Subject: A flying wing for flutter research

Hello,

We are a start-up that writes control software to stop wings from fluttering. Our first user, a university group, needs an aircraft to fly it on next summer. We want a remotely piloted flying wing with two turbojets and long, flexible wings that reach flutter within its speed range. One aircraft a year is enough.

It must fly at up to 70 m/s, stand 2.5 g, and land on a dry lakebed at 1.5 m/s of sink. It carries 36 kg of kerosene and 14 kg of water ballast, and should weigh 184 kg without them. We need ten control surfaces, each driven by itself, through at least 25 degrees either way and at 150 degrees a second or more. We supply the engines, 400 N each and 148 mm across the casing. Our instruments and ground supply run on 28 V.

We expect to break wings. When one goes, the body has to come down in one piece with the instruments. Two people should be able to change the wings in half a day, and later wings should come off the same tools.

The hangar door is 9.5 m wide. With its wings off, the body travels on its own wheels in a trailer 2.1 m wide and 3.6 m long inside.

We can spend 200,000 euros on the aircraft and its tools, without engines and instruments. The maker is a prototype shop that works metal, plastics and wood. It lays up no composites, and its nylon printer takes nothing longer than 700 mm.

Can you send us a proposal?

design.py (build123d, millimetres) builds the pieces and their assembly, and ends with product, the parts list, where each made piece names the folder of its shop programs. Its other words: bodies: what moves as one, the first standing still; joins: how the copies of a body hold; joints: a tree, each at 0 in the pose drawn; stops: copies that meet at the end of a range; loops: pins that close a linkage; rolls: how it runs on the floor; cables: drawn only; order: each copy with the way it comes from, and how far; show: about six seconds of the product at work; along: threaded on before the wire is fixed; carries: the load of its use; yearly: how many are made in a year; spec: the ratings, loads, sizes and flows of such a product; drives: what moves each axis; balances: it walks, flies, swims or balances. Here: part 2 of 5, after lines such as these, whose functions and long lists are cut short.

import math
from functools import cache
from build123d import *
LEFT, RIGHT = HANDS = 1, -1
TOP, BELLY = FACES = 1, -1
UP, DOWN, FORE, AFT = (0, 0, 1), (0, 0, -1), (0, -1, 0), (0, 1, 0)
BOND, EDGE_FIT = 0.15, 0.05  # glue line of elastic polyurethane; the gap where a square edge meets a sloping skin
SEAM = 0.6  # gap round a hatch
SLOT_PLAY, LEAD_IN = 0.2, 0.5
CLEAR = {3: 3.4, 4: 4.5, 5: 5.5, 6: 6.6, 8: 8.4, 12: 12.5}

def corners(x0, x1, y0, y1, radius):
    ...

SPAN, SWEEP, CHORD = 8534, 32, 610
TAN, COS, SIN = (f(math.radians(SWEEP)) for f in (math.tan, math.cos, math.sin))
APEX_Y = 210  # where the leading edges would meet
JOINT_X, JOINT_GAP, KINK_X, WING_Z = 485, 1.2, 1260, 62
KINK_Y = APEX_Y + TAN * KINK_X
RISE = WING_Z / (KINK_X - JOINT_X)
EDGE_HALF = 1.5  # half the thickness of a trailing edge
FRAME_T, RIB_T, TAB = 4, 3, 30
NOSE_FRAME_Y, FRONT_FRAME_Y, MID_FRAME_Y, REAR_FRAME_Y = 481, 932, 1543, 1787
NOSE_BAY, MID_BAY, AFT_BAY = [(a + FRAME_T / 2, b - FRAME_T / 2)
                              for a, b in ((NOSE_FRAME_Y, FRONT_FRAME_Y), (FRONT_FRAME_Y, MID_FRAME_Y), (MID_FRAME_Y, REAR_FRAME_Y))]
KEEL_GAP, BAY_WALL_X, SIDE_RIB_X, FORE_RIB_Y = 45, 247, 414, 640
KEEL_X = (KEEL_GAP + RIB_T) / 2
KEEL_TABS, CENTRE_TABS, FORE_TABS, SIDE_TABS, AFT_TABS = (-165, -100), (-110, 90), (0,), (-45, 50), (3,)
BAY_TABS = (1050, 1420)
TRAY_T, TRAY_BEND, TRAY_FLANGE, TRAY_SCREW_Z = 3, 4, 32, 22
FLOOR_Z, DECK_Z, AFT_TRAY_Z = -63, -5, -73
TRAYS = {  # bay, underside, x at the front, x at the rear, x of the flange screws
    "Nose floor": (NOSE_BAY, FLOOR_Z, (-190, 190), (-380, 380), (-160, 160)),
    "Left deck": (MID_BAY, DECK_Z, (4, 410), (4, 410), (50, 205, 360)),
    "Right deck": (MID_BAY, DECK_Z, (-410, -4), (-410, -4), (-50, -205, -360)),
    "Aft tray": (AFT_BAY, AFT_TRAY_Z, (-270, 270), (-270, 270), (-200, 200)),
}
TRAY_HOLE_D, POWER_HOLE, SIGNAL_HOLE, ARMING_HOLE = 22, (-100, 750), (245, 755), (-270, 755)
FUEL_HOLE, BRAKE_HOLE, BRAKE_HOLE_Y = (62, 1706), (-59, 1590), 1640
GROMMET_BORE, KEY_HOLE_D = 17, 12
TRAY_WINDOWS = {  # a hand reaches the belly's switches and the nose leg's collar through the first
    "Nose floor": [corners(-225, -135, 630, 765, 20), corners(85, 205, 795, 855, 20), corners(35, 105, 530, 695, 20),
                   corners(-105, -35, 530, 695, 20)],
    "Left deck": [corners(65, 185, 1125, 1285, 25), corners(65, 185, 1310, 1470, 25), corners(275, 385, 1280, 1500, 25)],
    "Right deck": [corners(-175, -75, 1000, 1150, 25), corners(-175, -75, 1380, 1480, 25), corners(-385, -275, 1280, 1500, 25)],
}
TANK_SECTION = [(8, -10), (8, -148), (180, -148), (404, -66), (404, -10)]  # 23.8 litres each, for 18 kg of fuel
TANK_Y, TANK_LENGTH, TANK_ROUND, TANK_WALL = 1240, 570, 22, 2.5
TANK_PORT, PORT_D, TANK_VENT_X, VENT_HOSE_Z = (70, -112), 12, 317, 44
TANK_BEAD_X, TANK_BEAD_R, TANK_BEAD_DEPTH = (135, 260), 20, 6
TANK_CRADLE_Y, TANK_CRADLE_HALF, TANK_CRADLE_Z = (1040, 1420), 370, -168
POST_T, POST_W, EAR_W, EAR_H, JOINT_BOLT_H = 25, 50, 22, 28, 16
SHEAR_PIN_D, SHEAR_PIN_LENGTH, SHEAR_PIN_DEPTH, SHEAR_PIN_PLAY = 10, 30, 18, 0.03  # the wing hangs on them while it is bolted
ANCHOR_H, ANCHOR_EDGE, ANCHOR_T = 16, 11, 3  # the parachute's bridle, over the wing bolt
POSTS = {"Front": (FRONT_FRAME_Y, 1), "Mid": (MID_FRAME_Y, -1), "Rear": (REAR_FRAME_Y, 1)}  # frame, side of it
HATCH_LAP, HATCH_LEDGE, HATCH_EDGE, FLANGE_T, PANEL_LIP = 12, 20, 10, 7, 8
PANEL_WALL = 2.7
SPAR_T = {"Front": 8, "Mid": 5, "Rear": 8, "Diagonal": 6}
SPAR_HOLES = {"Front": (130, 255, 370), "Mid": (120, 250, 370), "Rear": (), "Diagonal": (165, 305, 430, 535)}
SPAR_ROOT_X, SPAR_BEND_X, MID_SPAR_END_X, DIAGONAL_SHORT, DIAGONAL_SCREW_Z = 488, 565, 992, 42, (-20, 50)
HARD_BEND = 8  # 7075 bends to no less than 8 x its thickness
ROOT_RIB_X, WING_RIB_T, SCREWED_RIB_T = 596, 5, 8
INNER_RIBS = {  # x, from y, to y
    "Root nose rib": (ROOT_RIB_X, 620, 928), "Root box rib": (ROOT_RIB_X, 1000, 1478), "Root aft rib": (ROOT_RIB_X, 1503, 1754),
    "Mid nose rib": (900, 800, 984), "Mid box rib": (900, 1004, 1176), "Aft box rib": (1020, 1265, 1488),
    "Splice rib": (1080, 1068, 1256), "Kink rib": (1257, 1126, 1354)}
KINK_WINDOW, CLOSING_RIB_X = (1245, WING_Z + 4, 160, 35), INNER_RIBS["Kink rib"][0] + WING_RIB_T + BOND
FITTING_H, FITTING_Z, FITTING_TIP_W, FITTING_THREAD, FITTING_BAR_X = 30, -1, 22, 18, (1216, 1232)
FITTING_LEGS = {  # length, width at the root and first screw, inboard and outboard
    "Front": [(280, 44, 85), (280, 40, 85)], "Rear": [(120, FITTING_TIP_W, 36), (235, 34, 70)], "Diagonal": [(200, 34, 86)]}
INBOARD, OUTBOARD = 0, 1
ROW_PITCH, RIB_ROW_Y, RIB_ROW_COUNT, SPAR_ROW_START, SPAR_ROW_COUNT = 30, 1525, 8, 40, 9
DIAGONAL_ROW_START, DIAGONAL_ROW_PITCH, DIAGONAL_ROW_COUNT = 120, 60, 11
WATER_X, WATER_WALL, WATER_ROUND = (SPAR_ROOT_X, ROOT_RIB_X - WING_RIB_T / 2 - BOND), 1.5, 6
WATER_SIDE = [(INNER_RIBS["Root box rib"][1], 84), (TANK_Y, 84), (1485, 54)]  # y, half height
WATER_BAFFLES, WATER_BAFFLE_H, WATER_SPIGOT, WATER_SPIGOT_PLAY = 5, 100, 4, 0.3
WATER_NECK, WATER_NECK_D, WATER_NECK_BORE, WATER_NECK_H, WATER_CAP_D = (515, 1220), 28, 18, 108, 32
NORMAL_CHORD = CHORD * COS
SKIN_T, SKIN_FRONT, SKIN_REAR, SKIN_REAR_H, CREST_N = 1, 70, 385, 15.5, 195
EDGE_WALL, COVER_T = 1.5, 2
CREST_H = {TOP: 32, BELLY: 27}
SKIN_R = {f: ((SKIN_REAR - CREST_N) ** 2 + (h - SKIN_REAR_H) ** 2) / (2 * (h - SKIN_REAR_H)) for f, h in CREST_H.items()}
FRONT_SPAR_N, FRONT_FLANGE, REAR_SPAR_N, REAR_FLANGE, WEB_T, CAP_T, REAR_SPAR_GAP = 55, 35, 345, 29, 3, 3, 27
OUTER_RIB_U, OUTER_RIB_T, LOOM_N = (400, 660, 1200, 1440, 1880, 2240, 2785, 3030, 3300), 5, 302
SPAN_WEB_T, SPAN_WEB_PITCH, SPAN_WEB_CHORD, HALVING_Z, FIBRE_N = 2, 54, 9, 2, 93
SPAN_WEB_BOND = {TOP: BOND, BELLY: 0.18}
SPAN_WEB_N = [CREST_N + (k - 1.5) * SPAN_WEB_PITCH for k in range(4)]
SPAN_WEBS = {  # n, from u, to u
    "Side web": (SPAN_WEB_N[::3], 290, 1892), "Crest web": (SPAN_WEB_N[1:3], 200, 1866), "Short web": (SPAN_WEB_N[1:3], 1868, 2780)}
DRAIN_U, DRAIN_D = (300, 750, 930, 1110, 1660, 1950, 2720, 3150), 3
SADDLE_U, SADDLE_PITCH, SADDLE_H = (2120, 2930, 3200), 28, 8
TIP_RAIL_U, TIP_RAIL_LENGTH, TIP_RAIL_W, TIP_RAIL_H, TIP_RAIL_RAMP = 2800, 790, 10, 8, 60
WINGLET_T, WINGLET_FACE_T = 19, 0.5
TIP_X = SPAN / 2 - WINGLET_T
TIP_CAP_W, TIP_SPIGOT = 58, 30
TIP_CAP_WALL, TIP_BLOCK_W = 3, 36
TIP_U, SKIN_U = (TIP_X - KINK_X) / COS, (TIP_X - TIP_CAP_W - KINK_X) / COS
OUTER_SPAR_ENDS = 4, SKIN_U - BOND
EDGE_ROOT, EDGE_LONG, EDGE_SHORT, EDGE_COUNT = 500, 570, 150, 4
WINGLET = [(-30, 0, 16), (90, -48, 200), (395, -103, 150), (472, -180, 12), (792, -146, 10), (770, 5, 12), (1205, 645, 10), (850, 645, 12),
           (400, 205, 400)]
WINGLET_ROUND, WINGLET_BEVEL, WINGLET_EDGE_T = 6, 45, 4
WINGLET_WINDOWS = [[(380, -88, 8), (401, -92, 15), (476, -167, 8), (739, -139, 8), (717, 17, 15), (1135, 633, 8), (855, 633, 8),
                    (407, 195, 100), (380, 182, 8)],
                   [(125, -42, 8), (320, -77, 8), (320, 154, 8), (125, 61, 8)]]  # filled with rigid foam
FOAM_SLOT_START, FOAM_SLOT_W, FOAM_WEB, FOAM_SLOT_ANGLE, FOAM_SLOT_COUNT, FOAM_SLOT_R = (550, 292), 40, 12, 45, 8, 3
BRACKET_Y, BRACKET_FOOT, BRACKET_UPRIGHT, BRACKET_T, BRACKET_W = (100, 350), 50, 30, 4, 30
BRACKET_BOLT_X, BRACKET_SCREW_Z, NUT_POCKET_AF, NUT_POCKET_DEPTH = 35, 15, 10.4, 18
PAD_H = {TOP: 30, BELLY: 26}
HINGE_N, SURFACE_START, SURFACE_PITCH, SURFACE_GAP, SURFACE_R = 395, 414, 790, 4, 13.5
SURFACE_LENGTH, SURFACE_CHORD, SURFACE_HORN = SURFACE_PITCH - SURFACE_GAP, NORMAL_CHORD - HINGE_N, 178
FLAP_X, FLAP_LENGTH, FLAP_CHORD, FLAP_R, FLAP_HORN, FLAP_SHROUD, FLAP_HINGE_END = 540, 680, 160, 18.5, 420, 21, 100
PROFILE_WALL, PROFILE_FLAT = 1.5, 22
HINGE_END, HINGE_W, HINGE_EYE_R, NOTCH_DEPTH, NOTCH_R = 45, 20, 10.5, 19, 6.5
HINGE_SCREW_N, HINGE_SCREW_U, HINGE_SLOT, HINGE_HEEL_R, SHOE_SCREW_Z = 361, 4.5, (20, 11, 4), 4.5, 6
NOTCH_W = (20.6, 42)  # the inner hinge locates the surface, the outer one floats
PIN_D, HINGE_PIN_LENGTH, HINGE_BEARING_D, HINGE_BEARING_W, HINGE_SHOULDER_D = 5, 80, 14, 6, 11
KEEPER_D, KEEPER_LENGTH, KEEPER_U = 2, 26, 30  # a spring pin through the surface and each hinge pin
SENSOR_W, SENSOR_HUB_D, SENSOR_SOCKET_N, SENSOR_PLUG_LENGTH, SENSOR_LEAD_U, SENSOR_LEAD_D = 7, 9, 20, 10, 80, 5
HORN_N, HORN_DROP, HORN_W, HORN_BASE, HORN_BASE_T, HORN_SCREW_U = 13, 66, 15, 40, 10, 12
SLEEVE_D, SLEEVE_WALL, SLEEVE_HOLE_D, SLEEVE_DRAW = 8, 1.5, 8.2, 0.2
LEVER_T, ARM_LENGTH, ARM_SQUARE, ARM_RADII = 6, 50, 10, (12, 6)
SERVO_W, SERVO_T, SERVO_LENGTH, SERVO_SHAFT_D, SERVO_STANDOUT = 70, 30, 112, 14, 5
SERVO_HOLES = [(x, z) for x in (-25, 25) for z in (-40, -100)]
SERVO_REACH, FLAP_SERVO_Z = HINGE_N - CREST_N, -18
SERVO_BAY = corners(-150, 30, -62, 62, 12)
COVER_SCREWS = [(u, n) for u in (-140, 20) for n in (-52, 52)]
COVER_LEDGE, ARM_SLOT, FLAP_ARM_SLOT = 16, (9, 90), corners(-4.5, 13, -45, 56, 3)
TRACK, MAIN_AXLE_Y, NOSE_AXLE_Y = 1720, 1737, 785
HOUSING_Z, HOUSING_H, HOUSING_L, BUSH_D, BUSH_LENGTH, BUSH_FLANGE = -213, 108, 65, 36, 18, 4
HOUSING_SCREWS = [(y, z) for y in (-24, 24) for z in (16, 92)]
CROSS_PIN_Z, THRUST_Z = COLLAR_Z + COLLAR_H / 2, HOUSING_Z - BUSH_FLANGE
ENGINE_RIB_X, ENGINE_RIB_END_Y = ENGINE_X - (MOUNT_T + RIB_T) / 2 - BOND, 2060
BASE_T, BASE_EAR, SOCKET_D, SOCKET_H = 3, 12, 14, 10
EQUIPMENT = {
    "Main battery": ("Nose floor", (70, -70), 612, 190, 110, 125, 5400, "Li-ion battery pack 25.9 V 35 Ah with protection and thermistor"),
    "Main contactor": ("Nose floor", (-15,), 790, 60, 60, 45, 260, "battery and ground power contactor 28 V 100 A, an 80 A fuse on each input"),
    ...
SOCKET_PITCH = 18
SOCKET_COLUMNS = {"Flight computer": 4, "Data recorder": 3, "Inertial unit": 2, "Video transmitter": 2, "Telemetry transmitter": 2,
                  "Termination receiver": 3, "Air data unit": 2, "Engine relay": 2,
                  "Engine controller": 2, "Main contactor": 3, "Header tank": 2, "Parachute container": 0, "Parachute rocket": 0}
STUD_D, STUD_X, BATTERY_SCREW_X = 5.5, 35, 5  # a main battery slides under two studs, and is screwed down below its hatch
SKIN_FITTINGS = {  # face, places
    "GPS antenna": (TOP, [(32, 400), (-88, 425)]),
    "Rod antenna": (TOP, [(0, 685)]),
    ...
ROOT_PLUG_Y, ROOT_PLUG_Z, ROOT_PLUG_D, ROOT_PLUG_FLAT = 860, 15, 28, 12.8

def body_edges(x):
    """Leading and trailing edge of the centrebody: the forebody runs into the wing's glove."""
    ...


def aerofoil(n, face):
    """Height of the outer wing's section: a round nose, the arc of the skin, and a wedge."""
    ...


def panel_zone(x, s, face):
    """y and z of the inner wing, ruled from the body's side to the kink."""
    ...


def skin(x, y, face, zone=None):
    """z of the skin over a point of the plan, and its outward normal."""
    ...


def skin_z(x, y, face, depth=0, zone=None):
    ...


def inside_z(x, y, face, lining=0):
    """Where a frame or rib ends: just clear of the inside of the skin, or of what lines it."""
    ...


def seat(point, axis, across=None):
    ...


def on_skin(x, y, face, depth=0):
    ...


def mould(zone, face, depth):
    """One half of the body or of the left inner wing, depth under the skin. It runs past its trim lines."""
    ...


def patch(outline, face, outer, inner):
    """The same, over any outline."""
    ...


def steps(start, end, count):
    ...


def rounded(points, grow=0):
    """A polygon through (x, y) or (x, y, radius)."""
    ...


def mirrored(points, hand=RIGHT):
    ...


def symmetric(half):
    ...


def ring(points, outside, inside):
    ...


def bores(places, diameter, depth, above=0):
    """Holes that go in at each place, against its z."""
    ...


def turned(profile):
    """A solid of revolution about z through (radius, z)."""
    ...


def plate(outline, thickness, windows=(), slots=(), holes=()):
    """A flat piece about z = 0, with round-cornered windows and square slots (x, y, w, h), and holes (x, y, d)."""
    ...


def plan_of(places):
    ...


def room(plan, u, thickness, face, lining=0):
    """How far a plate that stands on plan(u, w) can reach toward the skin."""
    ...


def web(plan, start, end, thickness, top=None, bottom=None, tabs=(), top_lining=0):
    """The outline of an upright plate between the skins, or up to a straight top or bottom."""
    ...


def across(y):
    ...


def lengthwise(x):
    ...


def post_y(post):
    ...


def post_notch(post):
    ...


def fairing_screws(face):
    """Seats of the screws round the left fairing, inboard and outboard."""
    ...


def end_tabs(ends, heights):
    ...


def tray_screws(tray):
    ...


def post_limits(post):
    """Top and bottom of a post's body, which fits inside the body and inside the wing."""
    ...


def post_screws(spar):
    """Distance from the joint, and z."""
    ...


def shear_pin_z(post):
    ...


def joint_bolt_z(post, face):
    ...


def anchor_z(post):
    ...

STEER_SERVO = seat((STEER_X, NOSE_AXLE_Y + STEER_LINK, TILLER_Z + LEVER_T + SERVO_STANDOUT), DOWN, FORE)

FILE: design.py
def make_nose_keel():
    holes = [(NOSE_AXLE_Y + y, HOUSING_Z + z, CLEAR[6]) for y, z in HOUSING_SCREWS] + [(NOSE_AXLE_Y, CROSS_PIN_Z, KEY_HOLE_D)]
    holes += [(STEER_SERVO.position.Y + y, STEER_SERVO.position.Z - z, CLEAR[4]) for y, z in SERVO_HOLES]
    return plate(web(lengthwise(KEEL_X), *NOSE_BAY, RIB_T, top=FLOOR_Z, tabs=end_tabs(NOSE_BAY, KEEL_TABS)), RIB_T, [(625, -135, 170, 70)],
                 holes=holes)


def make_centre_keel():
    windows = [(y, z, 150, 90) for y in (1050, 1240, 1430) for z in (-105, 85)]
    halvings = [(y, TANK_CRADLE_Z - 30, FRAME_T, 60) for y in TANK_CRADLE_Y]
    antenna_notch = [(SKIN_FITTINGS["Link antenna"][1][0][1], 180, 50, 60)]
    return plate(web(lengthwise(0), *MID_BAY, RIB_T, tabs=end_tabs(MID_BAY, CENTRE_TABS)), RIB_T, windows, antenna_notch + halvings)


def make_fore_rib():
    outline = web(lengthwise(SIDE_RIB_X), FORE_RIB_Y, NOSE_BAY[1], RIB_T, tabs=end_tabs(NOSE_BAY[1:], FORE_TABS))
    with BuildSketch() as cut_out:  # for a MIL-DTL-38999/24 receptacle of size 15
        Circle(ROOT_PLUG_D / 2 + 0.4)
        split(bisect_by=Plane.YZ.offset(ROOT_PLUG_FLAT + 0.3), keep=Keep.BOTTOM)
    return plate(outline - Pos(ROOT_PLUG_Y, ROOT_PLUG_Z) * cut_out.sketch, RIB_T, [(740, 10, 130, 100)])


def make_side_rib():
    outline = web(lengthwise(SIDE_RIB_X), *MID_BAY, RIB_T, tabs=end_tabs(MID_BAY, SIDE_TABS))
    return plate(outline, RIB_T, [(y, 10, 140, 110) for y in (1050, 1240, 1430)])


def make_aft_rib():
    return plate(web(lengthwise(SIDE_RIB_X), *AFT_BAY, RIB_T, tabs=end_tabs(AFT_BAY, AFT_TABS)), RIB_T, [(1655, 0, 130, 56)])


def make_engine_rib():
    """Bonded to the side of the engine mount, it ties that to both shells."""
    start = REAR_FRAME_Y + FRAME_T / 2
    outline = web(lengthwise(ENGINE_RIB_X), start, ENGINE_RIB_END_Y, RIB_T, tabs=end_tabs([start], AFT_TABS), top_lining=FLANGE_T)
    return plate(outline, RIB_T, [(1875, 0, 100, 40)])


def make_bay_wall():
    deck = DECK_Z + TRAY_T
    outline = web(lengthwise(BAY_WALL_X), MID_BAY[0] + 12, MID_BAY[1] - 12, RIB_T, bottom=deck,
                  tabs=[(y, deck, TAB, 2 * TRAY_T - 1) for y in BAY_TABS])
    return plate(outline, RIB_T, [(1105, 72, 280, 100), (1385, 68, 220, 84)])


def equipment_holes(name):
    """About the middle of its base."""
    length, width = EQUIPMENT[name][3:5]
    if name == "Main battery":
        return [(way * BATTERY_SCREW_X, (length + BASE_EAR) / 2) for way in (1, -1)]
    return [(x, way * (length + BASE_EAR) / 2) for way in (1, -1) for x in ((width / 2 - 10, 10 - width / 2) if width > 85 else (0,))]


def equipment_sockets(name):
    """On its top: the front row from right to left, then the rear row."""
    length, _, height = EQUIPMENT[name][3:6]
    count = SOCKET_COLUMNS.get(name, 1)
    return [Pos((k - (count - 1) / 2) * SOCKET_PITCH, way * length / 4, height + SOCKET_H) for way in (-1, 1) for k in range(count)]


def equipment_places(name):
    tray, spots, y = EQUIPMENT[name][:3]
    return [Pos(x, y, TRAYS[tray][1] + TRAY_T) for x in spots]


STUD_SPOTS = [(way * STUD_X, -(EQUIPMENT["Main battery"][3] + BASE_EAR) / 2) for way in (1, -1)]
BATTERY_STUDS = [place * Pos(*spot) for place in equipment_places("Main battery") for spot in STUD_SPOTS]
BOARD_T, STANDOFF_H, STANDOFF_D, BOARD_EDGE = 1.6, 10, 4.2, 5
BOARDS = {"Power board": (145, 825, 160, 100), "Servo bus board": (-115, 830, 110, 90)}  # x, y, length, width
BOARD_PLUGS = {
    "Power board": {"in": (0, -30), "right wing": (-50, 33), "gear": (-10, 33), "avionics": (10, 33), "radios": (20, 33),
                    "left wing": (50, 33)},
    "Servo bus board": {"in": (38, -33), "left wing": (-6, -36), "right wing": (-32, -36), "computer": (-32, 36), "brakes": (8, 35),
                        "steering": (32, 35)},
}

MAIN_STUD_X, MAIN_STUD_H = 12, 10.1  # the power board's plus and minus, to either side of its inlet; the leads' lugs lie on top
MAIN_LEAD_D, MAIN_LEAD_PITCH = 6.5, 7.5  # ETFE wire of 16 mm2


def board_holes(board):
    length, width = BOARDS[board][2:]
    return [(a * (length / 2 - BOARD_EDGE), b * (width / 2 - BOARD_EDGE)) for a in ((-1, 0, 1) if length > 150 else (-1, 1))
            for b in (-1, 1)]


STANDOFFS = [Pos(BOARDS[board][0] + x, BOARDS[board][1] + y, FLOOR_Z) for board in BOARDS for x, y in board_holes(board)]
CABLE_HOLES = {"Nose floor": [POWER_HOLE, SIGNAL_HOLE, ARMING_HOLE, *plan_of([STEER_SERVO])],
               "Aft tray": [FUEL_HOLE, *mirrored([FUEL_HOLE]), BRAKE_HOLE]}


def tray(name):
    """A floor between two frames, with a flange turned up against each."""
    (front, rear), z, fore, aft, _ = TRAYS[name]
    straight = 2 * (TRAY_T + TRAY_BEND)
    sides = [[(fore[k], front), (fore[k], front + straight), (aft[k], rear - straight), (aft[k], rear)] for k in (0, 1)]
    holes = [(*plan_of([place * Pos(*p)])[0], 3) for item, row in EQUIPMENT.items() if row[0] == name for place in equipment_places(item)
             for p in equipment_holes(item)]
    if name == "Nose floor":
        holes += [(x, y, STANDOFF_D) for x, y in plan_of(STANDOFFS)] + [(x, y, 4) for x, y in plan_of(BATTERY_STUDS)]
    holes += [(*spot, TRAY_HOLE_D) for spot in CABLE_HOLES.get(name, ())]
    with BuildPart() as part:
        with BuildSketch(Plane.YZ):
            for inset, mode in ((0, Mode.ADD), (TRAY_T, Mode.SUBTRACT)):
                radius = TRAY_BEND + TRAY_T - inset
                add(rounded([(front + inset, z + inset, radius), (rear - inset, z + inset, radius), (rear - inset, z + TRAY_FLANGE),
                             (front + inset, z + TRAY_FLANGE)]), mode=mode)
        extrude(amount=JOINT_X, both=True)
        with BuildSketch():
            Polygon(*sides[1], *sides[0][::-1], align=None)
            for x, y, d in holes:
                with Locations((x, y)):
                    Circle(d / 2, mode=Mode.SUBTRACT)
            if z == DECK_Z:
                with Locations(*[(hand * BAY_WALL_X, y) for hand in HANDS for y in BAY_TABS]):
                    Rectangle(RIB_T + SLOT_PLAY, TAB + SLOT_PLAY, mode=Mode.SUBTRACT)
                with Locations(*[(hand * TANK_VENT_X, TANK_Y) for hand in HANDS]):
                    Circle(TRAY_HOLE_D / 2, mode=Mode.SUBTRACT)
            for window in TRAY_WINDOWS.get(name, ()):
                add(rounded(window), mode=Mode.SUBTRACT)
        extrude(amount=100, both=True, mode=Mode.INTERSECT)
        add(bores(tray_screws(name), CLEAR[4], TRAY_T), mode=Mode.SUBTRACT)
    return part.part


TANK_PORTS = [seat((TANK_PORT[0], way * TANK_LENGTH / 2, TANK_PORT[1]), (0, way, 0)) for way in (1, -1)]
TANK_VENT = Pos(TANK_VENT_X, 0, TANK_SECTION[0][1])


def tank_form(inset):
    with BuildPart() as part:
        with BuildSketch(Plane.XZ):
            add(rounded(TANK_SECTION, -inset))
        extrude(amount=TANK_LENGTH / 2 - inset, both=True)
        fillet(part.edges(), TANK_ROUND - inset)
        with BuildSketch(Plane.XZ):  # beads stiffen the top
            with Locations(*[(x, TANK_SECTION[0][1] + TANK_BEAD_R - TANK_BEAD_DEPTH) for x in TANK_BEAD_X]):
                Circle(TANK_BEAD_R + inset)
        extrude(amount=TANK_LENGTH, both=True, mode=Mode.SUBTRACT)
    return part.part


def make_fuel_tank():
    with BuildPart() as part:
        add(tank_form(0))
        add(tank_form(TANK_WALL), mode=Mode.SUBTRACT)
        add(bores([*TANK_PORTS, TANK_VENT], PORT_D, 5), mode=Mode.SUBTRACT)
    return part.part


def tank_cradle(y):
    """Under both tanks, halved into the centre keel."""
    floor = TANK_SECTION[1][1] - BOND
    with BuildSketch() as sketch:
        add(web(across(y), -TANK_CRADLE_HALF, TANK_CRADLE_HALF, FRAME_T, top=TANK_SECTION[3][1]))
        add(rounded(symmetric([(*p, TANK_ROUND) for p in TANK_SECTION[2:]]), BOND), mode=Mode.SUBTRACT)
    return plate(sketch.sketch, FRAME_T, slots=[(0, floor, RIB_T, 2 * (floor - TANK_CRADLE_Z))])


def joint_post(post, bolt_hole):
    """x runs away from the joint, y is up. The body's posts are tapped M12, and M8 for the bridle, and hold a shear pin;
    the wing's are drilled, and slide onto it."""
    top, bottom = post_limits(post)
    high, low = (joint_bolt_z(post, face) for face in FACES)
    ear = EAR_H - JOINT_BOLT_H
    anchors = [anchor_z(post)] if post != "Mid" and bolt_hole == 12 else []
    crown = anchors[0] + ANCHOR_EDGE if anchors else high + ear
    on_wing = bolt_hole != 12
    screws = post_screws(post) + (post_screws("Diagonal") if on_wing and post == "Front" else [])
    with BuildPart() as part:
        outline = [(0, low - ear, 2), (EAR_W, low - ear, 2), (EAR_W, bottom + 3, 6.5), (POST_W, bottom + 3, 4), (POST_W, top - 3, 4),
                   (EAR_W, top - 3, 6.5), (EAR_W, crown, 2), (0, crown, 2)]
        add(plate(rounded(outline), POST_T, holes=[(x, z, 8) for x, z in screws]))
        pin_seat = seat((0, shear_pin_z(post), 0), (-1, 0, 0))
        r = (SHEAR_PIN_D + SHEAR_PIN_PLAY * on_wing) / 2
        add(pin_seat * turned([(0, 0), (r + 1, 0), (r, -1), (r, -SHEAR_PIN_DEPTH), (0, -SHEAR_PIN_DEPTH - 0.6 * r)]), mode=Mode.SUBTRACT)
        add(bores([seat((EAR_W, z, 0), (1, 0, 0)) for z in (high, low)], bolt_hole,
                  EAR_W) + bores([seat((EAR_W, z, 0), (1, 0, 0)) for z in anchors], 8, EAR_W), mode=Mode.SUBTRACT)
    return part.part


# ---------------------------------------------------------------- inner wing

def wing_frame(hand):
    """Origin at the kink's leading edge; x is u on the left and -u on the right, y is n."""
    return Pos(hand * KINK_X, KINK_Y, WING_Z) * Rot(0, 0, hand * SWEEP)


TRAIL_SLOPE = (body_edges(JOINT_X)[1] - KINK_Y - CHORD) / (KINK_X - JOINT_X)  # the inner trailing edge sweeps forward
TRAIL_WAY = Vector(1, -TRAIL_SLOPE).normalized()
FLAP_ORIGIN = Vector(FLAP_X, panel_zone(FLAP_X, 1, TOP)[0] - FLAP_CHORD / TRAIL_WAY.X, RISE * (FLAP_X - JOINT_X))


def flap_frame(hand, level=False):
    """Origin at the inboard end of the flap's hinge; y runs aft in the wing's chord plane, or level."""
    hinge = Vector(1, -hand * TRAIL_SLOPE, hand * RISE)
    normal = hinge.cross(Vector(hand * TRAIL_SLOPE, 1, 0)) if level else (-hand * RISE, 0, 1)
    return seat((hand * FLAP_ORIGIN.X, FLAP_ORIGIN.Y, FLAP_ORIGIN.Z), normal, hinge)


def spar_corner(spar):
    if spar != "Diagonal":
        return Vector(SPAR_BEND_X, post_y(spar) - (POST_T + SPAR_T[spar]) / 2)
    y = post_y("Front") + (POST_T + SPAR_T[spar]) / 2
    return Vector(KINK_X + ((y - KINK_Y) * COS - REAR_SPAR_N - SPAR_T[spar] / 2) / SIN, y)


def spar_way(spar):
    """The front spar heads for the outer wing's; the mid and rear ones run along the flap's hinge."""
    target = Vector(KINK_X, KINK_Y + (FRONT_SPAR_N + WEB_T) / COS - SPAR_T["Front"] / 2)
    return {"Front": (target - spar_corner("Front")).normalized(), "Diagonal": Vector(COS, SIN)}.get(spar, TRAIL_WAY)


def aft_of(way):
    return Vector(-way.Y, way.X)


def spar_plan(spar):
    return lambda u, w: tuple(spar_corner(spar) + spar_way(spar) * u + aft_of(spar_way(spar)) * w)[:2]


def spar_setback(spar):
    """From the corner to either end of the bend."""
    return (HARD_BEND + 0.5) * SPAR_T[spar] * math.tan(math.acos(spar_way(spar).X) / 2)


def spar_root(spar):
    """Top and bottom of the spar from the joint to the end of its bend."""
    plan, setback = spar_plan(spar), spar_setback(spar)
    return [face * math.floor(min(face * room(plan, u, SPAR_T[spar], face) for u in (-setback, setback + 10)) - 1) for face in FACES]


def kink_corner(spar):
    """Where the faces of the inner and outer spar that carry the kink fitting would meet."""
    spar, side, n = ("Front", 1, FRONT_SPAR_N + WEB_T) if spar == "Front" else ("Rear", -1, REAR_SPAR_N)
    start, way, normal = Vector(spar_plan(spar)(0, side * SPAR_T[spar] / 2)), spar_way(spar), Vector(-SIN, COS)
    return start + way * ((n - (start - Vector(KINK_X, KINK_Y)).dot(normal)) / way.dot(normal))


def spar_length(spar):
    if spar == "Mid":
        return round((MID_SPAR_END_X - SPAR_BEND_X) / TRAIL_WAY.X)
    return (kink_corner(spar) - spar_corner(spar)).dot(spar_way(spar))


def spar_leg(spar):
    """The long, straight part of an inner spar, x from the corner of its bend."""
    plan, start, end = spar_plan(spar), spar_setback(spar), spar_length(spar)
    top, bottom = spar_root(spar)
    with BuildSketch() as sketch:
        add(web(plan, start + 8, end - (DIAGONAL_SHORT if spar == "Diagonal" else 6), SPAR_T[spar]))
        Polygon((start, bottom), (start + 10, bottom), (start + 10, top), (start, top), align=None)
        for u in SPAR_HOLES[spar]:
            high, low = (room(plan, u, SPAR_T[spar], face) for face in FACES)
            with Locations((u, round((high + low) / 2))):
                Circle(round((high - low) * 0.28), mode=Mode.SUBTRACT)
        if spar in FITTING_LEGS:
            with Locations(*[(end - u, WING_Z + FITTING_Z) for u in splice_row(spar, INBOARD)]):
                Circle(CLEAR[8] / 2, mode=Mode.SUBTRACT)
    return sketch.sketch


def edge_screw(x, y, way, d=4):
    """Through the upper skin into the edge of the plate that runs that way below it."""
    z, normal = skin(x, y, TOP)
    lean = normal.dot(aft_of(way))
    return seat((x, y, z + 0.95 * d * abs(lean)), normal - aft_of(way) * lean)


RIB_ROW = [edge_screw(ROOT_RIB_X, RIB_ROW_Y + k * ROW_PITCH, Vector(AFT)) for k in range(RIB_ROW_COUNT)]
SPAR_ROW = [edge_screw(*spar_plan("Rear")(SPAR_ROW_START + k * ROW_PITCH, 0), TRAIL_WAY) for k in range(SPAR_ROW_COUNT)]
DIAGONAL_ROW = [edge_screw(*spar_plan("Diagonal")(DIAGONAL_ROW_START + k * DIAGONAL_ROW_PITCH, 0), spar_way("Diagonal"), 3)
                for k in range(DIAGONAL_ROW_COUNT)]
FLAP_HINGE_REACH = (FLAP_ORIGIN - spar_corner("Rear")).dot(aft_of(TRAIL_WAY)) - SPAR_T["Rear"] / 2
SURFACE_HINGE_REACH = HINGE_N - REAR_SPAR_N - WEB_T


def flap_hinges(hand):
    return [flap_frame(hand, level=True) * Pos(hand * u, 0, 0) for u in (FLAP_HINGE_END, FLAP_LENGTH - FLAP_HINGE_END)]


def shoe_screws(hinges, reach):
    return [hinge * seat((0, -reach, z), FORE) for hinge in hinges for z in (SHOE_SCREW_Z, -SHOE_SCREW_Z)]


def hinge_seat(u=0):
    """About a hinge: where its screws go up through the rear spar's lower flange, or through a flap's shoe."""
    n, z = skin_arc(HINGE_SCREW_N, BELLY, SKIN_T + BOND)
    return seat((u, n - HINGE_N, z), (0, n - CREST_N, -SKIN_R[BELLY]), (1, 0, 0))


def hinge_screws(hinges):
    return [hinge * hinge_seat(u) for hinge in hinges for u in (HINGE_SCREW_U, -HINGE_SCREW_U)]


@cache
def inner_spar(spar):
    """A plate with one bend, from a joint post toward the kink"""
    corner, way, setback, thickness = spar_corner(spar), spar_way(spar), spar_setback(spar), SPAR_T[spar]
    top, bottom = spar_root(spar)
    with BuildPart() as part:
        with BuildSketch(Plane.XY.offset(bottom)):
            with BuildLine():
                roots, ends = [], []
                for w in (-thickness / 2, thickness / 2):
                    roots.append(Vector(SPAR_ROOT_X, corner.Y + w))
                    ends.append(corner + way * setback + aft_of(way) * w)
                    straight = Line(roots[-1], corner + Vector(-setback, w))
                    TangentArc(straight @ 1, ends[-1], tangent=(1, 0))
                Line(*roots)
                Line(*ends)
            make_face()
        extrude(amount=top - bottom)
        extrude(Plane(corner, x_dir=way, z_dir=-aft_of(way)) * spar_leg(spar), amount=thickness / 2, both=True)
        add(bores([seat((JOINT_X + x, corner.Y, z), AFT) for x, z in post_screws(spar)], CLEAR[8], thickness, thickness), mode=Mode.SUBTRACT)
        if spar == "Diagonal":
            add(bores(DIAGONAL_ROW, 3, 13), mode=Mode.SUBTRACT)
        if spar == "Rear":
            add(bores(shoe_screws(flap_hinges(LEFT), FLAP_HINGE_REACH), CLEAR[4], 1, thickness + 1), mode=Mode.SUBTRACT)
            add(bores(SPAR_ROW, 4, 15), mode=Mode.SUBTRACT)
            add(bores([flap_hinges(LEFT)[1] * seat((-SENSOR_LEAD_U, -FLAP_HINGE_REACH, 0), FORE)], SENSOR_LEAD_D, 1, thickness + 1),
                mode=Mode.SUBTRACT)
    return part.part


def fitting_leg(spar, leg):
    """In the outer wing's axes: the corner at which a leg starts, its direction, and the way from its spar into it."""
    way = Vector(1, 0) if leg == OUTBOARD else spar_way(spar).rotate(Axis.Z, -SWEEP)
    corner = (kink_corner(spar) - Vector(KINK_X, KINK_Y)).rotate(Axis.Z, -SWEEP)
    return corner, way if leg == OUTBOARD else -way, aft_of(way) * (1 if spar == "Front" else -1)


def splice_row(spar, leg):
    length, _, first = FITTING_LEGS[spar][leg]
    return steps(first, length - 15, 3)


def splice_grip(spar, leg):
    return WEB_T if leg == OUTBOARD else SPAR_T[spar]


def splice_screws(spar, leg):
    corner, way, inward = fitting_leg(spar, leg)
    return [seat(corner + way * u - inward * splice_grip(spar, leg), -inward) for u in splice_row(spar, leg)]


def make_kink_fitting():
    """Splices the inner spars to the outer ones; its cross bar takes the moment that the change of sweep leaves over"""
    def outline(spar, leg):
        """From the spar's side of the leg's tip to its root at the cross bar."""
        (corner, way, inward), (length, width, _) = fitting_leg(spar, leg), FITTING_LEGS[spar][leg]
        root, spanwise = corner + inward * width, Vector(COS, -SIN)
        root += way * ((FITTING_BAR_X[leg] - KINK_X - root.dot(spanwise)) / way.dot(spanwise))
        return [(corner + way * length, 3), (corner + way * length + inward * FITTING_TIP_W, 3), (root, 12)]

    (corner, _, inward), diagonal = fitting_leg("Rear", INBOARD), fitting_leg("Diagonal", INBOARD)[1]
    crotch = corner + diagonal * (FITTING_TIP_W / diagonal.dot(inward))
    front = [*outline("Front", INBOARD)[::-1], (fitting_leg("Front", INBOARD)[0], 8), *outline("Front", OUTBOARD)]
    rear = [*outline("Rear", OUTBOARD)[::-1], (corner, 8), *outline("Rear", INBOARD)[:2], (crotch, 8), *outline("Diagonal", INBOARD)]
    with BuildPart() as part:
        add(plate(rounded([(p.X, p.Y, radius) for p, radius in front + rear]), FITTING_H))
        for spar, legs in FITTING_LEGS.items():
            for leg in range(len(legs)):
                add(bores(splice_screws(spar, leg), 8, splice_grip(spar, leg) + FITTING_THREAD), mode=Mode.SUBTRACT)
    return part.part

def rib_windows(name):
    x, start, end = INNER_RIBS[name]
    count = max(round((end - start) / 150), 1)
    pitch = (end - start - 30) / count
    windows = []
    for y in (start + 15 + (k + 0.5) * pitch for k in range(count)):
        high, low = (face * min(face * inside_z(x, y + d, face) for d in (-pitch / 3, pitch / 3)) for face in FACES)
        windows.append((round(y), round((high + low) / 2), round(pitch - 20), round((high - low) * 0.6)))
    return [KINK_WINDOW] if name == "Kink rib" else windows


def inner_rib(name):
    x, start, end = INNER_RIBS[name]
    with BuildPart() as part:
        thickness = SCREWED_RIB_T if name == "Root aft rib" else WING_RIB_T
        add(plate(web(lengthwise(x), start, end, thickness), thickness, rib_windows(name)))
        if name == "Root aft rib":
            add(bores([Plane.YZ.offset(x).location.inverse() * screw for screw in RIB_ROW], 4, 15), mode=Mode.SUBTRACT)
    return part.part


WATER_WINDOW = rib_windows("Root box rib")[1]
WATER_NECKS = [seat((*WATER_NECK, face * WATER_NECK_H), (0, 0, face)) for face in FACES]


def water_form(inset):
    side = [(y, face * half) for face in FACES for y, half in WATER_SIDE[::face]]
    with BuildPart() as part:
        extrude(Plane.YZ.offset(WATER_X[0] + inset) * rounded(side, -inset), amount=WATER_X[1] - WATER_X[0] - 2 * inset, dir=(1, 0, 0))
        fillet(part.edges(), WATER_ROUND - inset)
    return part.part


def make_water_tank():
    """7 litres of ballast between baffles. It is bonded to the root rib, with a spigot in the rib's middle window; integral on the
    aircraft"""
    y, _, length, height = WATER_WINDOW
    with BuildPart() as part:
        add(water_form(0))
        add(bores(WATER_NECKS, WATER_NECK_D, WATER_NECK_H))
        add(water_form(WATER_WALL), mode=Mode.SUBTRACT)
        add(bores(WATER_NECKS, WATER_NECK_BORE, WATER_NECK_H), mode=Mode.SUBTRACT)
        with Locations(*[(sum(WATER_X) / 2, y, 0) for y in steps(WATER_SIDE[0][0], WATER_SIDE[-1][0], WATER_BAFFLES + 1)[1:-1]]):
            Box(WATER_X[1] - WATER_X[0] - WATER_WALL, WATER_WALL, WATER_BAFFLE_H)
        with BuildSketch(Plane.YZ.offset(WATER_X[1])):
            with Locations((y, 0)):
                for inset, mode in ((WATER_SPIGOT_PLAY, Mode.ADD), (WATER_SPIGOT_PLAY + 2 * WATER_WALL, Mode.SUBTRACT)):
                    RectangleRounded(length - 2 * inset, height - 2 * inset, height / 3 - inset, mode=mode)
        extrude(amount=WATER_SPIGOT)
        chamfer(part.faces().sort_by(Axis.X)[-1].outer_wire().edges(), LEAD_IN)
    return part.part


FLAP_SERVO = flap_frame(LEFT) * Pos(FLAP_HORN, -SERVO_REACH, FLAP_SERVO_Z)
FLAP_BAY = Pos(*plan_of([FLAP_SERVO * Pos(0, 0, -SERVO_T / 2)])[0]) * Rot(0, 0, -math.degrees(math.atan(TRAIL_SLOPE)))
FLAP_COVER_SCREWS = [on_skin(x, y, BELLY) for x, y in plan_of(FLAP_BAY * Pos(*p) for p in COVER_SCREWS)]


PARTING = Plane((JOINT_X, 0, 0), x_dir=(1, 0, RISE), z_dir=(-RISE, 0, 1))  # the inner wing's chord plane


def inner_skin_plan(face):
    """The trimmed outline, seen square to the chord plane."""
    def seen(points):
        return [(PARTING.to_local_coords((x, y, skin_z(x, y, face, PANEL_WALL / 2, panel_zone))).X, y, *rest) for x, y, *rest in points]

    def laid(place, points):
        return [(*plan_of([place * Pos(u, n)])[0], radius) for u, n, radius in points]

    ends = [seen((x, panel_zone(x, t * t, face)[0]) for t in steps(0.05, 1, 19)) for x in (JOINT_X + JOINT_GAP, KINK_X - SEAM)]
    notch = corners(-SURFACE_GAP, FLAP_LENGTH + SURFACE_GAP, -FLAP_SHROUD, FLAP_CHORD + 20, 3.5)
    openings = [laid(flap_frame(LEFT), notch), *map(post_notch, POSTS)]
    holes = [(x, y, 6) for x, y in plan_of(fairing_screws(face)) if x > JOINT_X] + [(*WATER_NECK, WATER_NECK_D + 2)]
    if face == TOP:
        holes += [(x, y, d) for row, d in ((RIB_ROW + SPAR_ROW, 5), (DIAGONAL_ROW, 3.8))
                  for x, y in plan_of(screw * Pos(0, 0, -PANEL_WALL / 2) for screw in row)]
    else:
        length, width, radius = HINGE_SLOT
        slot = corners(-length / 2, length / 2, -width / 2, width / 2, radius)
        openings += [laid(FLAP_BAY, SERVO_BAY), *(laid(hinge * hinge_seat() * Pos(0, 0, 8), slot) for hinge in flap_hinges(LEFT))]
    with BuildSketch() as sketch:
        with BuildLine():
            root, kink = Spline(*ends[0]), Spline(*ends[1])
            Polyline(root @ 0, ((root @ 0).X, 0), ((kink @ 0).X, 0), kink @ 0)
            Line(root @ 1, kink @ 1)
        make_face()
        add([rounded(seen(outline)) for outline in openings], mode=Mode.SUBTRACT)
        for x, y, d in seen(holes):
            with Locations((x, y)):
                Circle(d / 2, mode=Mode.SUBTRACT)
    return sketch.sketch


def level_mould(face, depth):
    return PARTING.to_local_coords(mould(panel_zone, face, depth))


@cache
def inner_skin(face):
    with BuildPart() as part:
        extrude(Pos(0, 0, face * BOND / 2) * inner_skin_plan(face), amount=150, dir=(0, 0, face))
        add(level_mould(face, 0), mode=Mode.INTERSECT)
        add(level_mould(face, PANEL_WALL), mode=Mode.SUBTRACT)
    return part.part


def servo_seat(hand):
    """The servo's place about the middle of its arm's hub."""
    return seat((-hand * (SERVO_STANDOUT + LEVER_T / 2), 0, 0), (hand, 0, 0), (0, hand, 0))


def servo_screws(grip):
    """In the servo's own axes, under its lower side."""
    return [seat((x, -SERVO_T / 2 - grip, z), FORE) for x, z in SERVO_HOLES]


SERVO_GRIP, FLAP_SERVO_GRIP = 10, 3


@cache
def make_left_flap_servo_cover():
    servo = FLAP_SERVO * servo_seat(LEFT)
    outline = FLAP_BAY * rounded(SERVO_BAY, -SEAM)
    with BuildPart() as part:
        add(bores([servo * screw for screw in servo_screws(0)], 16, 0, 40))
        add(patch(outline, BELLY, 1, 60), mode=Mode.INTERSECT)
        add(patch(outline, BELLY, 0, PANEL_WALL + BOND))
        add(bores(FLAP_COVER_SCREWS, CLEAR[4], 6, 2), mode=Mode.SUBTRACT)
        heads = [servo * screw for screw in servo_screws(FLAP_SERVO_GRIP)]
        add(bores(heads, CLEAR[4], FLAP_SERVO_GRIP) + bores(heads, 8.5, 0, 40), mode=Mode.SUBTRACT)
        extrude(FLAP_SERVO * rounded(FLAP_ARM_SLOT), amount=60, both=True, mode=Mode.SUBTRACT)
    return part.part


@cache
def make_left_flap_servo_frame():
    with BuildPart() as part:
        add(patch(FLAP_BAY * ring(SERVO_BAY, HATCH_LAP, COVER_LEDGE), BELLY, PANEL_WALL + BOND, PANEL_WALL + FLANGE_T))
        add(bores(FLAP_COVER_SCREWS, 5, 14), mode=Mode.SUBTRACT)
    return part.part


# ---------------------------------------------------------------- outer wing

def contour(start, end, face, depth, count=9):
    """Points (n, z) of the outer wing's section, depth under its surface."""
    points = []
    for root in steps(math.sqrt(start), math.sqrt(end), count):
        n = root * root
        lean = math.atan2(aerofoil(n + 1e-6, face) - aerofoil(n, face), 1e-6)
        points.append((n + depth * math.sin(lean), face * (aerofoil(n, face) - depth * math.cos(lean)) if n else 0))
    return points


def skin_arc(n, face, depth):
    return n, face * (CREST_H[face] - SKIN_R[face] + math.sqrt((SKIN_R[face] - depth) ** 2 - (n - CREST_N) ** 2))


def wing_section(start, end, depth):
    """The section between two values of n, depth under its surface."""
    upper, lower = (contour(0, SKIN_FRONT, face, depth)[:-1] + [skin_arc(SKIN_FRONT, face, depth)] for face in FACES)
    nose = upper[::-1] + lower[1:]
    with BuildSketch() as sketch:
        with BuildLine():
            for k in range(0, len(nose) - 1, 2):
                ThreePointArc(*nose[k:k + 3])
            for face in FACES:
                ThreePointArc(*[skin_arc(n, face, depth) for n in (SKIN_FRONT, CREST_N, SKIN_REAR)])
            Line(*[skin_arc(SKIN_REAR, face, depth) for face in FACES])
        make_face()
        with Locations(((start + end) / 2, 0)):
            Rectangle(end - start, 100, mode=Mode.INTERSECT)
    return sketch.sketch


def streamwise(u):
    """The upright plane along the flight path through the leading edge at u; it looks outboard."""
    return Plane((u, 0, 0), z_dir=(COS, -SIN, 0))


def along_wing(section, start=BOND, end=SKIN_U):
    """A section drawn along the wing, and cut along the flight path at both ends."""
    with BuildPart() as part:
        extrude(Plane.YZ.offset(start - 10) * section, amount=end - start + NORMAL_CHORD, dir=(1, 0, 0))
        split(bisect_by=streamwise(start), keep=Keep.TOP)
        split(bisect_by=streamwise(end), keep=Keep.BOTTOM)
    return part.part


SURFACE_U = [SURFACE_START + k * SURFACE_PITCH for k in range(4)]
HINGE_U = [u + along for u in SURFACE_U for along in (HINGE_END, SURFACE_LENGTH - HINGE_END)]


def skin_band(face, outer, inner):
    with BuildSketch() as sketch:
        with BuildLine():
            for depth in (outer, inner):
                ThreePointArc(*[skin_arc(n, face, depth) for n in (SKIN_FRONT, CREST_N, SKIN_REAR)])
            for n in (SKIN_FRONT, SKIN_REAR):
                Line(skin_arc(n, face, outer), skin_arc(n, face, inner))
        make_face()
    return sketch.sketch


def outer_skin_openings(face):
    with BuildSketch() as sketch:
        if face == TOP:
            with Locations(*[(u + way * SADDLE_PITCH / 2, LOOM_N) for u in SADDLE_U for way in (1, -1)]):
                Circle(CLEAR[3] / 2)
        else:
            with Locations(*[(u + SURFACE_HORN, CREST_N) for u in SURFACE_U]):
                add(rounded(SERVO_BAY))
            with Locations(*[(u, HINGE_SCREW_N) for u in HINGE_U]):
                RectangleRounded(*HINGE_SLOT)
            with Locations(*[(u, CREST_N) for u in DRAIN_U]):
                Circle(DRAIN_D / 2)
    return sketch.sketch


@cache
def outer_skin(face):
    with BuildPart() as part:
        add(along_wing(skin_band(face, 0, SKIN_T)))
        extrude(outer_skin_openings(face), amount=50, both=True, mode=Mode.SUBTRACT)
    return part.part


def front_spar_section():
    with BuildSketch() as sketch:
        add(wing_section(FRONT_SPAR_N, FRONT_SPAR_N + FRONT_FLANGE, SKIN_T + BOND))
        add(wing_section(FRONT_SPAR_N + WEB_T, CREST_N, SKIN_T + CAP_T), mode=Mode.SUBTRACT)
    return sketch.sketch


def rear_spar_section():
    with BuildSketch() as sketch:
        add(wing_section(REAR_SPAR_N, REAR_SPAR_N + REAR_FLANGE, SKIN_T + BOND))
        add(rounded(corners(REAR_SPAR_N + WEB_T, HINGE_N, -REAR_SPAR_GAP / 2, REAR_SPAR_GAP / 2, 1)), mode=Mode.SUBTRACT)
    return sketch.sketch


def flip(hand):
    """A piece with a plane of symmetry serves the right wing upside down."""
    return Rot(0, 0 if hand == LEFT else 180, 0)


@cache
def outer_spar(post):
    """An extruded channel whose flanges follow the skins"""
    splice = [Pos(0, 0, FITTING_Z) * screw for screw in splice_screws(post, OUTBOARD)]
    with BuildPart() as part:
        add(along_wing(front_spar_section() if post == "Front" else rear_spar_section(), *OUTER_SPAR_ENDS))
        add(bores(splice, CLEAR[8], WEB_T + 1, 1), mode=Mode.SUBTRACT)
        if post == "Rear":
            add(bores(hinge_screws([Pos(u, HINGE_N, 0) for u in HINGE_U]), CLEAR[4], 2 * CAP_T, 1), mode=Mode.SUBTRACT)
            add(bores([seat((u - SENSOR_LEAD_U, REAR_SPAR_N, 0), FORE) for u in HINGE_U[1::2]], SENSOR_LEAD_D, WEB_T + 1, 1),
                mode=Mode.SUBTRACT)
    return part.part


def make_outer_rib():
    """Slotted from above for the webs; the strain fibres pass behind the front spar's flanges."""
    with BuildSketch() as sketch:
        add(wing_section(FIBRE_N + 3, REAR_SPAR_N - BOND, SKIN_T + BOND))
        add(wing_section(FRONT_SPAR_N + WEB_T + BOND, CREST_N, SKIN_T + CAP_T + SLOT_PLAY))
    windows = [(n + SPAN_WEB_PITCH / 2, 2, 36, 28) for n in SPAN_WEB_N[:-1]]
    return plate(sketch.sketch, OUTER_RIB_T, windows, [(n, HALVING_Z + 20, SPAN_WEB_T, 40) for n in SPAN_WEB_N], [(LOOM_N, 2, 28)])


def make_closing_rib():
    """Under the root edge of the outer skins, back to back with the kink rib"""
    def height(y, face):
        sides = [(y - KINK_Y) * COS - (CLOSING_RIB_X + way * WING_RIB_T / 2 - KINK_X) * SIN for way in (1, -1)]
        return WING_Z + face * min(face * skin_arc(n, face, SKIN_T + EDGE_FIT)[1] for n in sides)

    with BuildSketch() as sketch:
        with BuildLine():
            rims = [Spline(*[(y, height(y, face)) for y in steps(*INNER_RIBS["Kink rib"][1:], 10)]) for face in FACES]
            for t in (0, 1):
                Line(rims[0] @ t, rims[1] @ t)
        make_face()
    return plate(sketch.sketch, WING_RIB_T, [KINK_WINDOW])


def span_web(name):
    """Stands between the skins and keeps them from buckling; halved into the ribs, and bridged over each servo"""
    (n, _), start, end = SPAN_WEBS[name]
    top, bottom = (skin_arc(n - SPAN_WEB_T / 2, face, SKIN_T + SPAN_WEB_BOND[face])[1] for face in FACES)
    ribs = [u for u in OUTER_RIB_U if start < u < end]
    bays = [[u + SURFACE_HORN + corner[0] + way * (HATCH_LAP + 2) for corner, way in zip(SERVO_BAY, (-1, 1))] for u in SURFACE_U
            if start < u < end and name != "Side web"]
    stations, windows = sorted([start, end, *ribs, *sum(bays, [])]), []
    for a, b in zip(stations, stations[1:]):
        if b - a > 50 and [a, b] not in bays:
            edges = steps(a + 6, b - 6, round((b - a) / 58))
            windows += [((p + q) / 2, (top + bottom) / 2, q - p - 10, top - bottom - 2 * SPAN_WEB_CHORD) for p, q in zip(edges, edges[1:])]
    with BuildSketch() as sketch:
        add(rounded(corners(start, end, bottom, top, 2)))
        for a, b in bays:
            add(rounded(corners(a, b, 2 * bottom, SERVO_T / 2 + 2, 10)), mode=Mode.SUBTRACT)
    return plate(sketch.sketch, SPAN_WEB_T, windows, [(u, HALVING_Z - 20, OUTER_RIB_T, 40) for u in ribs])


def make_tip_rail():
    """A bar bonded along the crest of the last bays, which have no web inside; both ends are ramped."""
    ramp = TIP_RAIL_H / 2 * math.tan(math.radians(TIP_RAIL_RAMP))
    side = [(u + way * face * ramp, face * TIP_RAIL_H / 2) for u, way in ((0, 1), (TIP_RAIL_LENGTH, -1)) for face in FACES[::way]]
    with BuildPart() as part:
        extrude(Plane.XZ * rounded(side), amount=TIP_RAIL_W / 2, both=True)
    return part.part


def leading_edge(start, end):
    """A nose cover that laps onto the front spar, with riblets inside."""
    with BuildPart() as part:
        with BuildSketch(Plane.YZ.offset(start + SEAM)):
            add(wing_section(-1, SKIN_FRONT - SEAM, 0))
            add(wing_section(0, CREST_N, EDGE_WALL), mode=Mode.SUBTRACT)
            add(wing_section(FRONT_SPAR_N - 1, CREST_N, SKIN_T), mode=Mode.SUBTRACT)
        extrude(amount=end - start - 2 * SEAM, dir=(1, 0, 0))
        riblet = wing_section(0, FRONT_SPAR_N - 12, SKIN_T / 2)
        for u in steps(start + 50, end - 50, max(round((end - start) / 200), 1)):
            extrude(Plane.YZ.offset(u) * riblet, amount=1, both=True)
    return part.part


EDGE_TIP_U = EDGE_ROOT + EDGE_COUNT * EDGE_LONG + EDGE_SHORT


@cache
def make_left_kink_leading_edge():
    with BuildPart() as part:
        add(leading_edge(-2, EDGE_ROOT))
        split(bisect_by=streamwise(SEAM), keep=Keep.TOP)
    return part.part


@cache
def make_left_tip_leading_edge():
    with BuildPart() as part:
        add(leading_edge(0, SKIN_U - EDGE_TIP_U + 46))
        split(bisect_by=streamwise(SKIN_U - EDGE_TIP_U - SEAM), keep=Keep.BOTTOM)
    return part.part


def trailing_edge(start, end):
    """A fixed, hollow part of the trailing edge, with a tongue in the rear spar."""
    tongue = REAR_SPAR_GAP / 2 - BOND
    wedge = [(SKIN_REAR + SEAM, -SKIN_REAR_H), (NORMAL_CHORD, -EDGE_HALF), (NORMAL_CHORD, EDGE_HALF), (SKIN_REAR + SEAM, SKIN_REAR_H)]
    hollow = [(n, face * (aerofoil(n, face) - EDGE_WALL)) for face in FACES for n in (NORMAL_CHORD - 25, SKIN_REAR + 3)[::face]]
    with BuildPart() as part:
        add(along_wing(rounded(wedge), SEAM, TIP_U - SEAM))
        add(along_wing(rounded(corners(REAR_SPAR_N + 14, SKIN_REAR + 1, -tongue, tongue, 0.3)), SEAM, SKIN_U - SEAM))
        with Locations(((start + end) / 2, HINGE_N, 0)):
            Box(end - start, NORMAL_CHORD, 100, mode=Mode.INTERSECT)
        extrude(Plane.YZ.offset(start + EDGE_WALL) * rounded(hollow), amount=end - start - 2 * EDGE_WALL, dir=(1, 0, 0),
                mode=Mode.SUBTRACT)
    return part.part


WINGLET_SCREWS = [(y, face * (PAD_H[face] + BRACKET_T - BRACKET_SCREW_Z)) for y in BRACKET_Y for face in FACES]


def tip_frame(hand):
    return Pos(hand * TIP_X, APEX_Y + TAN * TIP_X, WING_Z)


@cache
def make_left_tip_cap():
    """Closes the wing and carries the winglet's brackets on four flat pads, with a captive nut behind each; only the blocks
    between the pads are solid."""
    to_tip = tip_frame(LEFT).inverse() * wing_frame(LEFT)
    spigot = wing_section(FRONT_SPAR_N + FRONT_FLANGE + 1, REAR_SPAR_N - BOND, SKIN_T + BOND)
    spigot -= wing_section(FRONT_SPAR_N + FRONT_FLANGE + 1 + TIP_CAP_WALL, REAR_SPAR_N - TIP_CAP_WALL, SKIN_T + TIP_CAP_WALL)
    with BuildPart() as hollow:
        add(to_tip * along_wing(wing_section(0, SKIN_REAR - TIP_CAP_WALL, TIP_CAP_WALL), SKIN_U + TIP_CAP_WALL / COS, TIP_U + 1))
        with Locations(*[(0, y, 0) for y in BRACKET_Y]):
            Box(2 * TIP_CAP_W, TIP_BLOCK_W, 100, mode=Mode.SUBTRACT)
    with BuildPart() as part:
        add(to_tip * along_wing(wing_section(-1, SKIN_REAR, 0), SKIN_U + BOND, TIP_U))
        add(hollow.part, mode=Mode.SUBTRACT)
        add(to_tip * along_wing(spigot, SKIN_U - TIP_SPIGOT, SKIN_U + 1))
        with BuildSketch(Plane.XY.offset(-PAD_H[BELLY])):
            with Locations(*[(-BRACKET_FOOT / 2, y) for y in BRACKET_Y]):
                Rectangle(BRACKET_FOOT, BRACKET_W)
        extrude(amount=sum(PAD_H.values()))
        with Locations(*[(0, y, 0) for y in BRACKET_Y]):
            Box(2 * (BRACKET_T + SLOT_PLAY), BRACKET_W + 1, 100, mode=Mode.SUBTRACT)
        with BuildSketch(Plane.YZ):
            with Locations(*WINGLET_SCREWS):
                RegularPolygon(NUT_POCKET_AF / 2, 6, major_radius=False)
        extrude(amount=-NUT_POCKET_DEPTH, mode=Mode.SUBTRACT)
        with Locations(*[(-BRACKET_BOLT_X, y, 0) for y in BRACKET_Y]):
            Hole(CLEAR[6] / 2)
    return part.part


def belly_patch(outline, outer, inner):
    """A part of the outer wing's lower skin, about the servo's shaft."""
    with BuildPart() as part:
        extrude(Plane.YZ * Pos(-CREST_N, 0) * skin_band(BELLY, outer, inner), amount=200, both=True)
        extrude(outline, amount=50, both=True, mode=Mode.INTERSECT)
    return part.part


SERVO_COVER_SCREWS = [seat((u, n, -aerofoil(CREST_N + n, BELLY)), (0, n, -SKIN_R[BELLY])) for u, n in COVER_SCREWS]


def make_servo_cover():
    heads = [servo_seat(LEFT) * screw for screw in servo_screws(SERVO_GRIP)]
    with BuildPart() as part:
        add(belly_patch(rounded(SERVO_BAY, -SEAM), 0, COVER_T + BOND))
        add(belly_patch(rounded(corners(-128, 12, -40, 40, 8)), 1, 6))
        add(bores(heads, 16, SERVO_GRIP))
        add(bores(heads, CLEAR[4], SERVO_GRIP) + bores(heads, 8.5, 0, 5), mode=Mode.SUBTRACT)
        add(bores(SERVO_COVER_SCREWS, CLEAR[4], 4, 1), mode=Mode.SUBTRACT)
        Box(*ARM_SLOT, 120, mode=Mode.SUBTRACT)
    return part.part


def make_servo_frame():
    with BuildPart() as part:
        add(belly_patch(ring(SERVO_BAY, HATCH_LAP, COVER_LEDGE), SKIN_T + BOND, COVER_T + FLANGE_T))
        add(belly_patch(rounded(SERVO_BAY), 0, COVER_T + BOND), mode=Mode.SUBTRACT)
        add(bores(SERVO_COVER_SCREWS, 5, 14), mode=Mode.SUBTRACT)
    return part.part


CORE_T = WINGLET_T - 2 * WINGLET_FACE_T


def winglet_trail():
    """The notch in the trailing edge, and the forward normals of the edge below and above it."""
    low, notch, high = (Vector(p[:2]) for p in WINGLET[4:7])
    return notch, [aft_of(way.normalized()) for way in (notch - low, high - notch)]


def bevel_planes(side):
    notch, normals = winglet_trail()
    slope = (CORE_T - WINGLET_EDGE_T) / 2 / WINGLET_BEVEL
    return [Plane(notch + Vector(0, 0, side * WINGLET_EDGE_T / 2), z_dir=Vector(0, 0, side) - normal * slope) for normal in normals]


def beyond(planes):
    with BuildPart() as part:
        Box(3000, 3000, 100)
        for plane in planes:
            split(bisect_by=plane)
    return part.part


def make_winglet_core():
    """The rim of the sandwich, with its hard points for the screws"""
    with BuildPart() as part:
        extrude(rounded(WINGLET), amount=CORE_T / 2, both=True)
        fillet(part.edges().group_by(Axis.Z)[0] + part.edges().group_by(Axis.Z)[-1], WINGLET_ROUND)
        add([beyond(bevel_planes(side)) for side in (1, -1)], mode=Mode.SUBTRACT)
        for window in WINGLET_WINDOWS:
            extrude(rounded(window), amount=CORE_T, both=True, mode=Mode.SUBTRACT)
        with Locations(*WINGLET_SCREWS):
            Hole(CLEAR[6] / 2)
    return part.part


def make_winglet_foam():
    """Bonded to both faces; solid round the root, and slotted along the sweep further out"""
    with BuildSketch() as slots:
        with Locations(Pos(*FOAM_SLOT_START) * Rot(0, 0, FOAM_SLOT_ANGLE)):
            with Locations(*[(0, -k * (FOAM_SLOT_W + FOAM_WEB)) for k in range(FOAM_SLOT_COUNT)]):
                Rectangle(SPAN, FOAM_SLOT_W)
        add(rounded([corner[:2] for corner in WINGLET_WINDOWS[0]], -FOAM_WEB), mode=Mode.INTERSECT)
        split(bisect_by=Plane.YZ.offset(FOAM_SLOT_START[0]))
        offset(amount=-FOAM_SLOT_R)
        offset(amount=FOAM_SLOT_R)
    return plate(rounded(WINGLET_WINDOWS[0], -BOND) - slots.sketch, CORE_T)


def make_winglet_nose_foam():
    return plate(rounded(WINGLET_WINDOWS[1], -BOND), CORE_T)


def make_winglet_face():
    notch, normals = winglet_trail()
    with BuildPart() as part:
        add(plate(rounded(WINGLET, -WINGLET_ROUND), WINGLET_FACE_T, holes=[(*p, CLEAR[6]) for p in WINGLET_SCREWS]))
        add(beyond([Plane(notch + normal * WINGLET_BEVEL, z_dir=-normal) for normal in normals]), mode=Mode.SUBTRACT)
    return part.part


def make_winglet_bracket():
    with BuildPart() as part:
        with BuildSketch():
            Rectangle(BRACKET_FOOT, BRACKET_T, align=Align.MIN)
            Rectangle(BRACKET_T, BRACKET_UPRIGHT, align=Align.MIN)
        extrude(amount=BRACKET_W / 2, both=True)
        add(bores([seat((BRACKET_BOLT_X, 0, 0), FORE), seat((0, BRACKET_SCREW_Z, 0), (-1, 0, 0))], CLEAR[6], BRACKET_T), mode=Mode.SUBTRACT)
    return part.part


# ---------------------------------------------------------------- control surfaces and their linkage

def surface_section(radius, chord):
    with BuildSketch() as outside:
        with BuildLine():
            ThreePointArc((0, radius), (-radius, 0), (0, -radius))
            Polyline((0, -radius), (PROFILE_FLAT, -radius), (chord, -EDGE_HALF), (chord, EDGE_HALF), (PROFILE_FLAT, radius), (0, radius))
        make_face()
    with BuildSketch() as cells:
        add(outside.sketch)
        offset(amount=-PROFILE_WALL)
        Rectangle(2 * (chord - 5), 100, mode=Mode.INTERSECT)
        Circle(PIN_D / 2 + PROFILE_WALL + 0.5, mode=Mode.SUBTRACT)
        with Locations(*[(n, 0) for n in (0, HORN_N - 5, HORN_N + 5, round(chord / 2))]):
            Rectangle(PROFILE_WALL, 100, mode=Mode.SUBTRACT)
    with BuildSketch() as sketch:
        add(outside.sketch)
        add(cells.sketch, mode=Mode.SUBTRACT)
        Circle(PIN_D / 2 + 0.05, mode=Mode.SUBTRACT)
    return sketch.sketch


def hinge_notches(length, end):
    return [corners(u - w / 2, u + w / 2, -30, NOTCH_DEPTH, NOTCH_R) for u, w in zip((end, length - end), NOTCH_W)]


def control_surface(radius, chord, length, horn, hinge_end):
    with BuildPart() as part:
        extrude(Plane.YZ * surface_section(radius, chord), amount=length, dir=(1, 0, 0))
        for notch in hinge_notches(length, hinge_end):
            extrude(rounded(notch), amount=30, both=True, mode=Mode.SUBTRACT)
        with Locations(*[(horn + u, HORN_N, 0) for u in (HORN_SCREW_U, -HORN_SCREW_U)]):
            Hole(SLEEVE_HOLE_D / 2)
        with Locations((hinge_end + KEEPER_U, 0, 0), (length - hinge_end - KEEPER_U, 0, 0)):
            Hole(KEEPER_D / 2)
    return part.part


KEEPER_SEAT = seat((0, 0, HINGE_PIN_LENGTH / 2 - KEEPER_U), (1, 0, 0))


def make_hinge_pin():
    """With its keeper driven out, a drift pushes it on through the surface's bore."""
    with BuildPart() as part:
        add(pin(PIN_D, HINGE_PIN_LENGTH))
        add(bores([KEEPER_SEAT], KEEPER_D, PIN_D, PIN_D), mode=Mode.SUBTRACT)
    return part.part
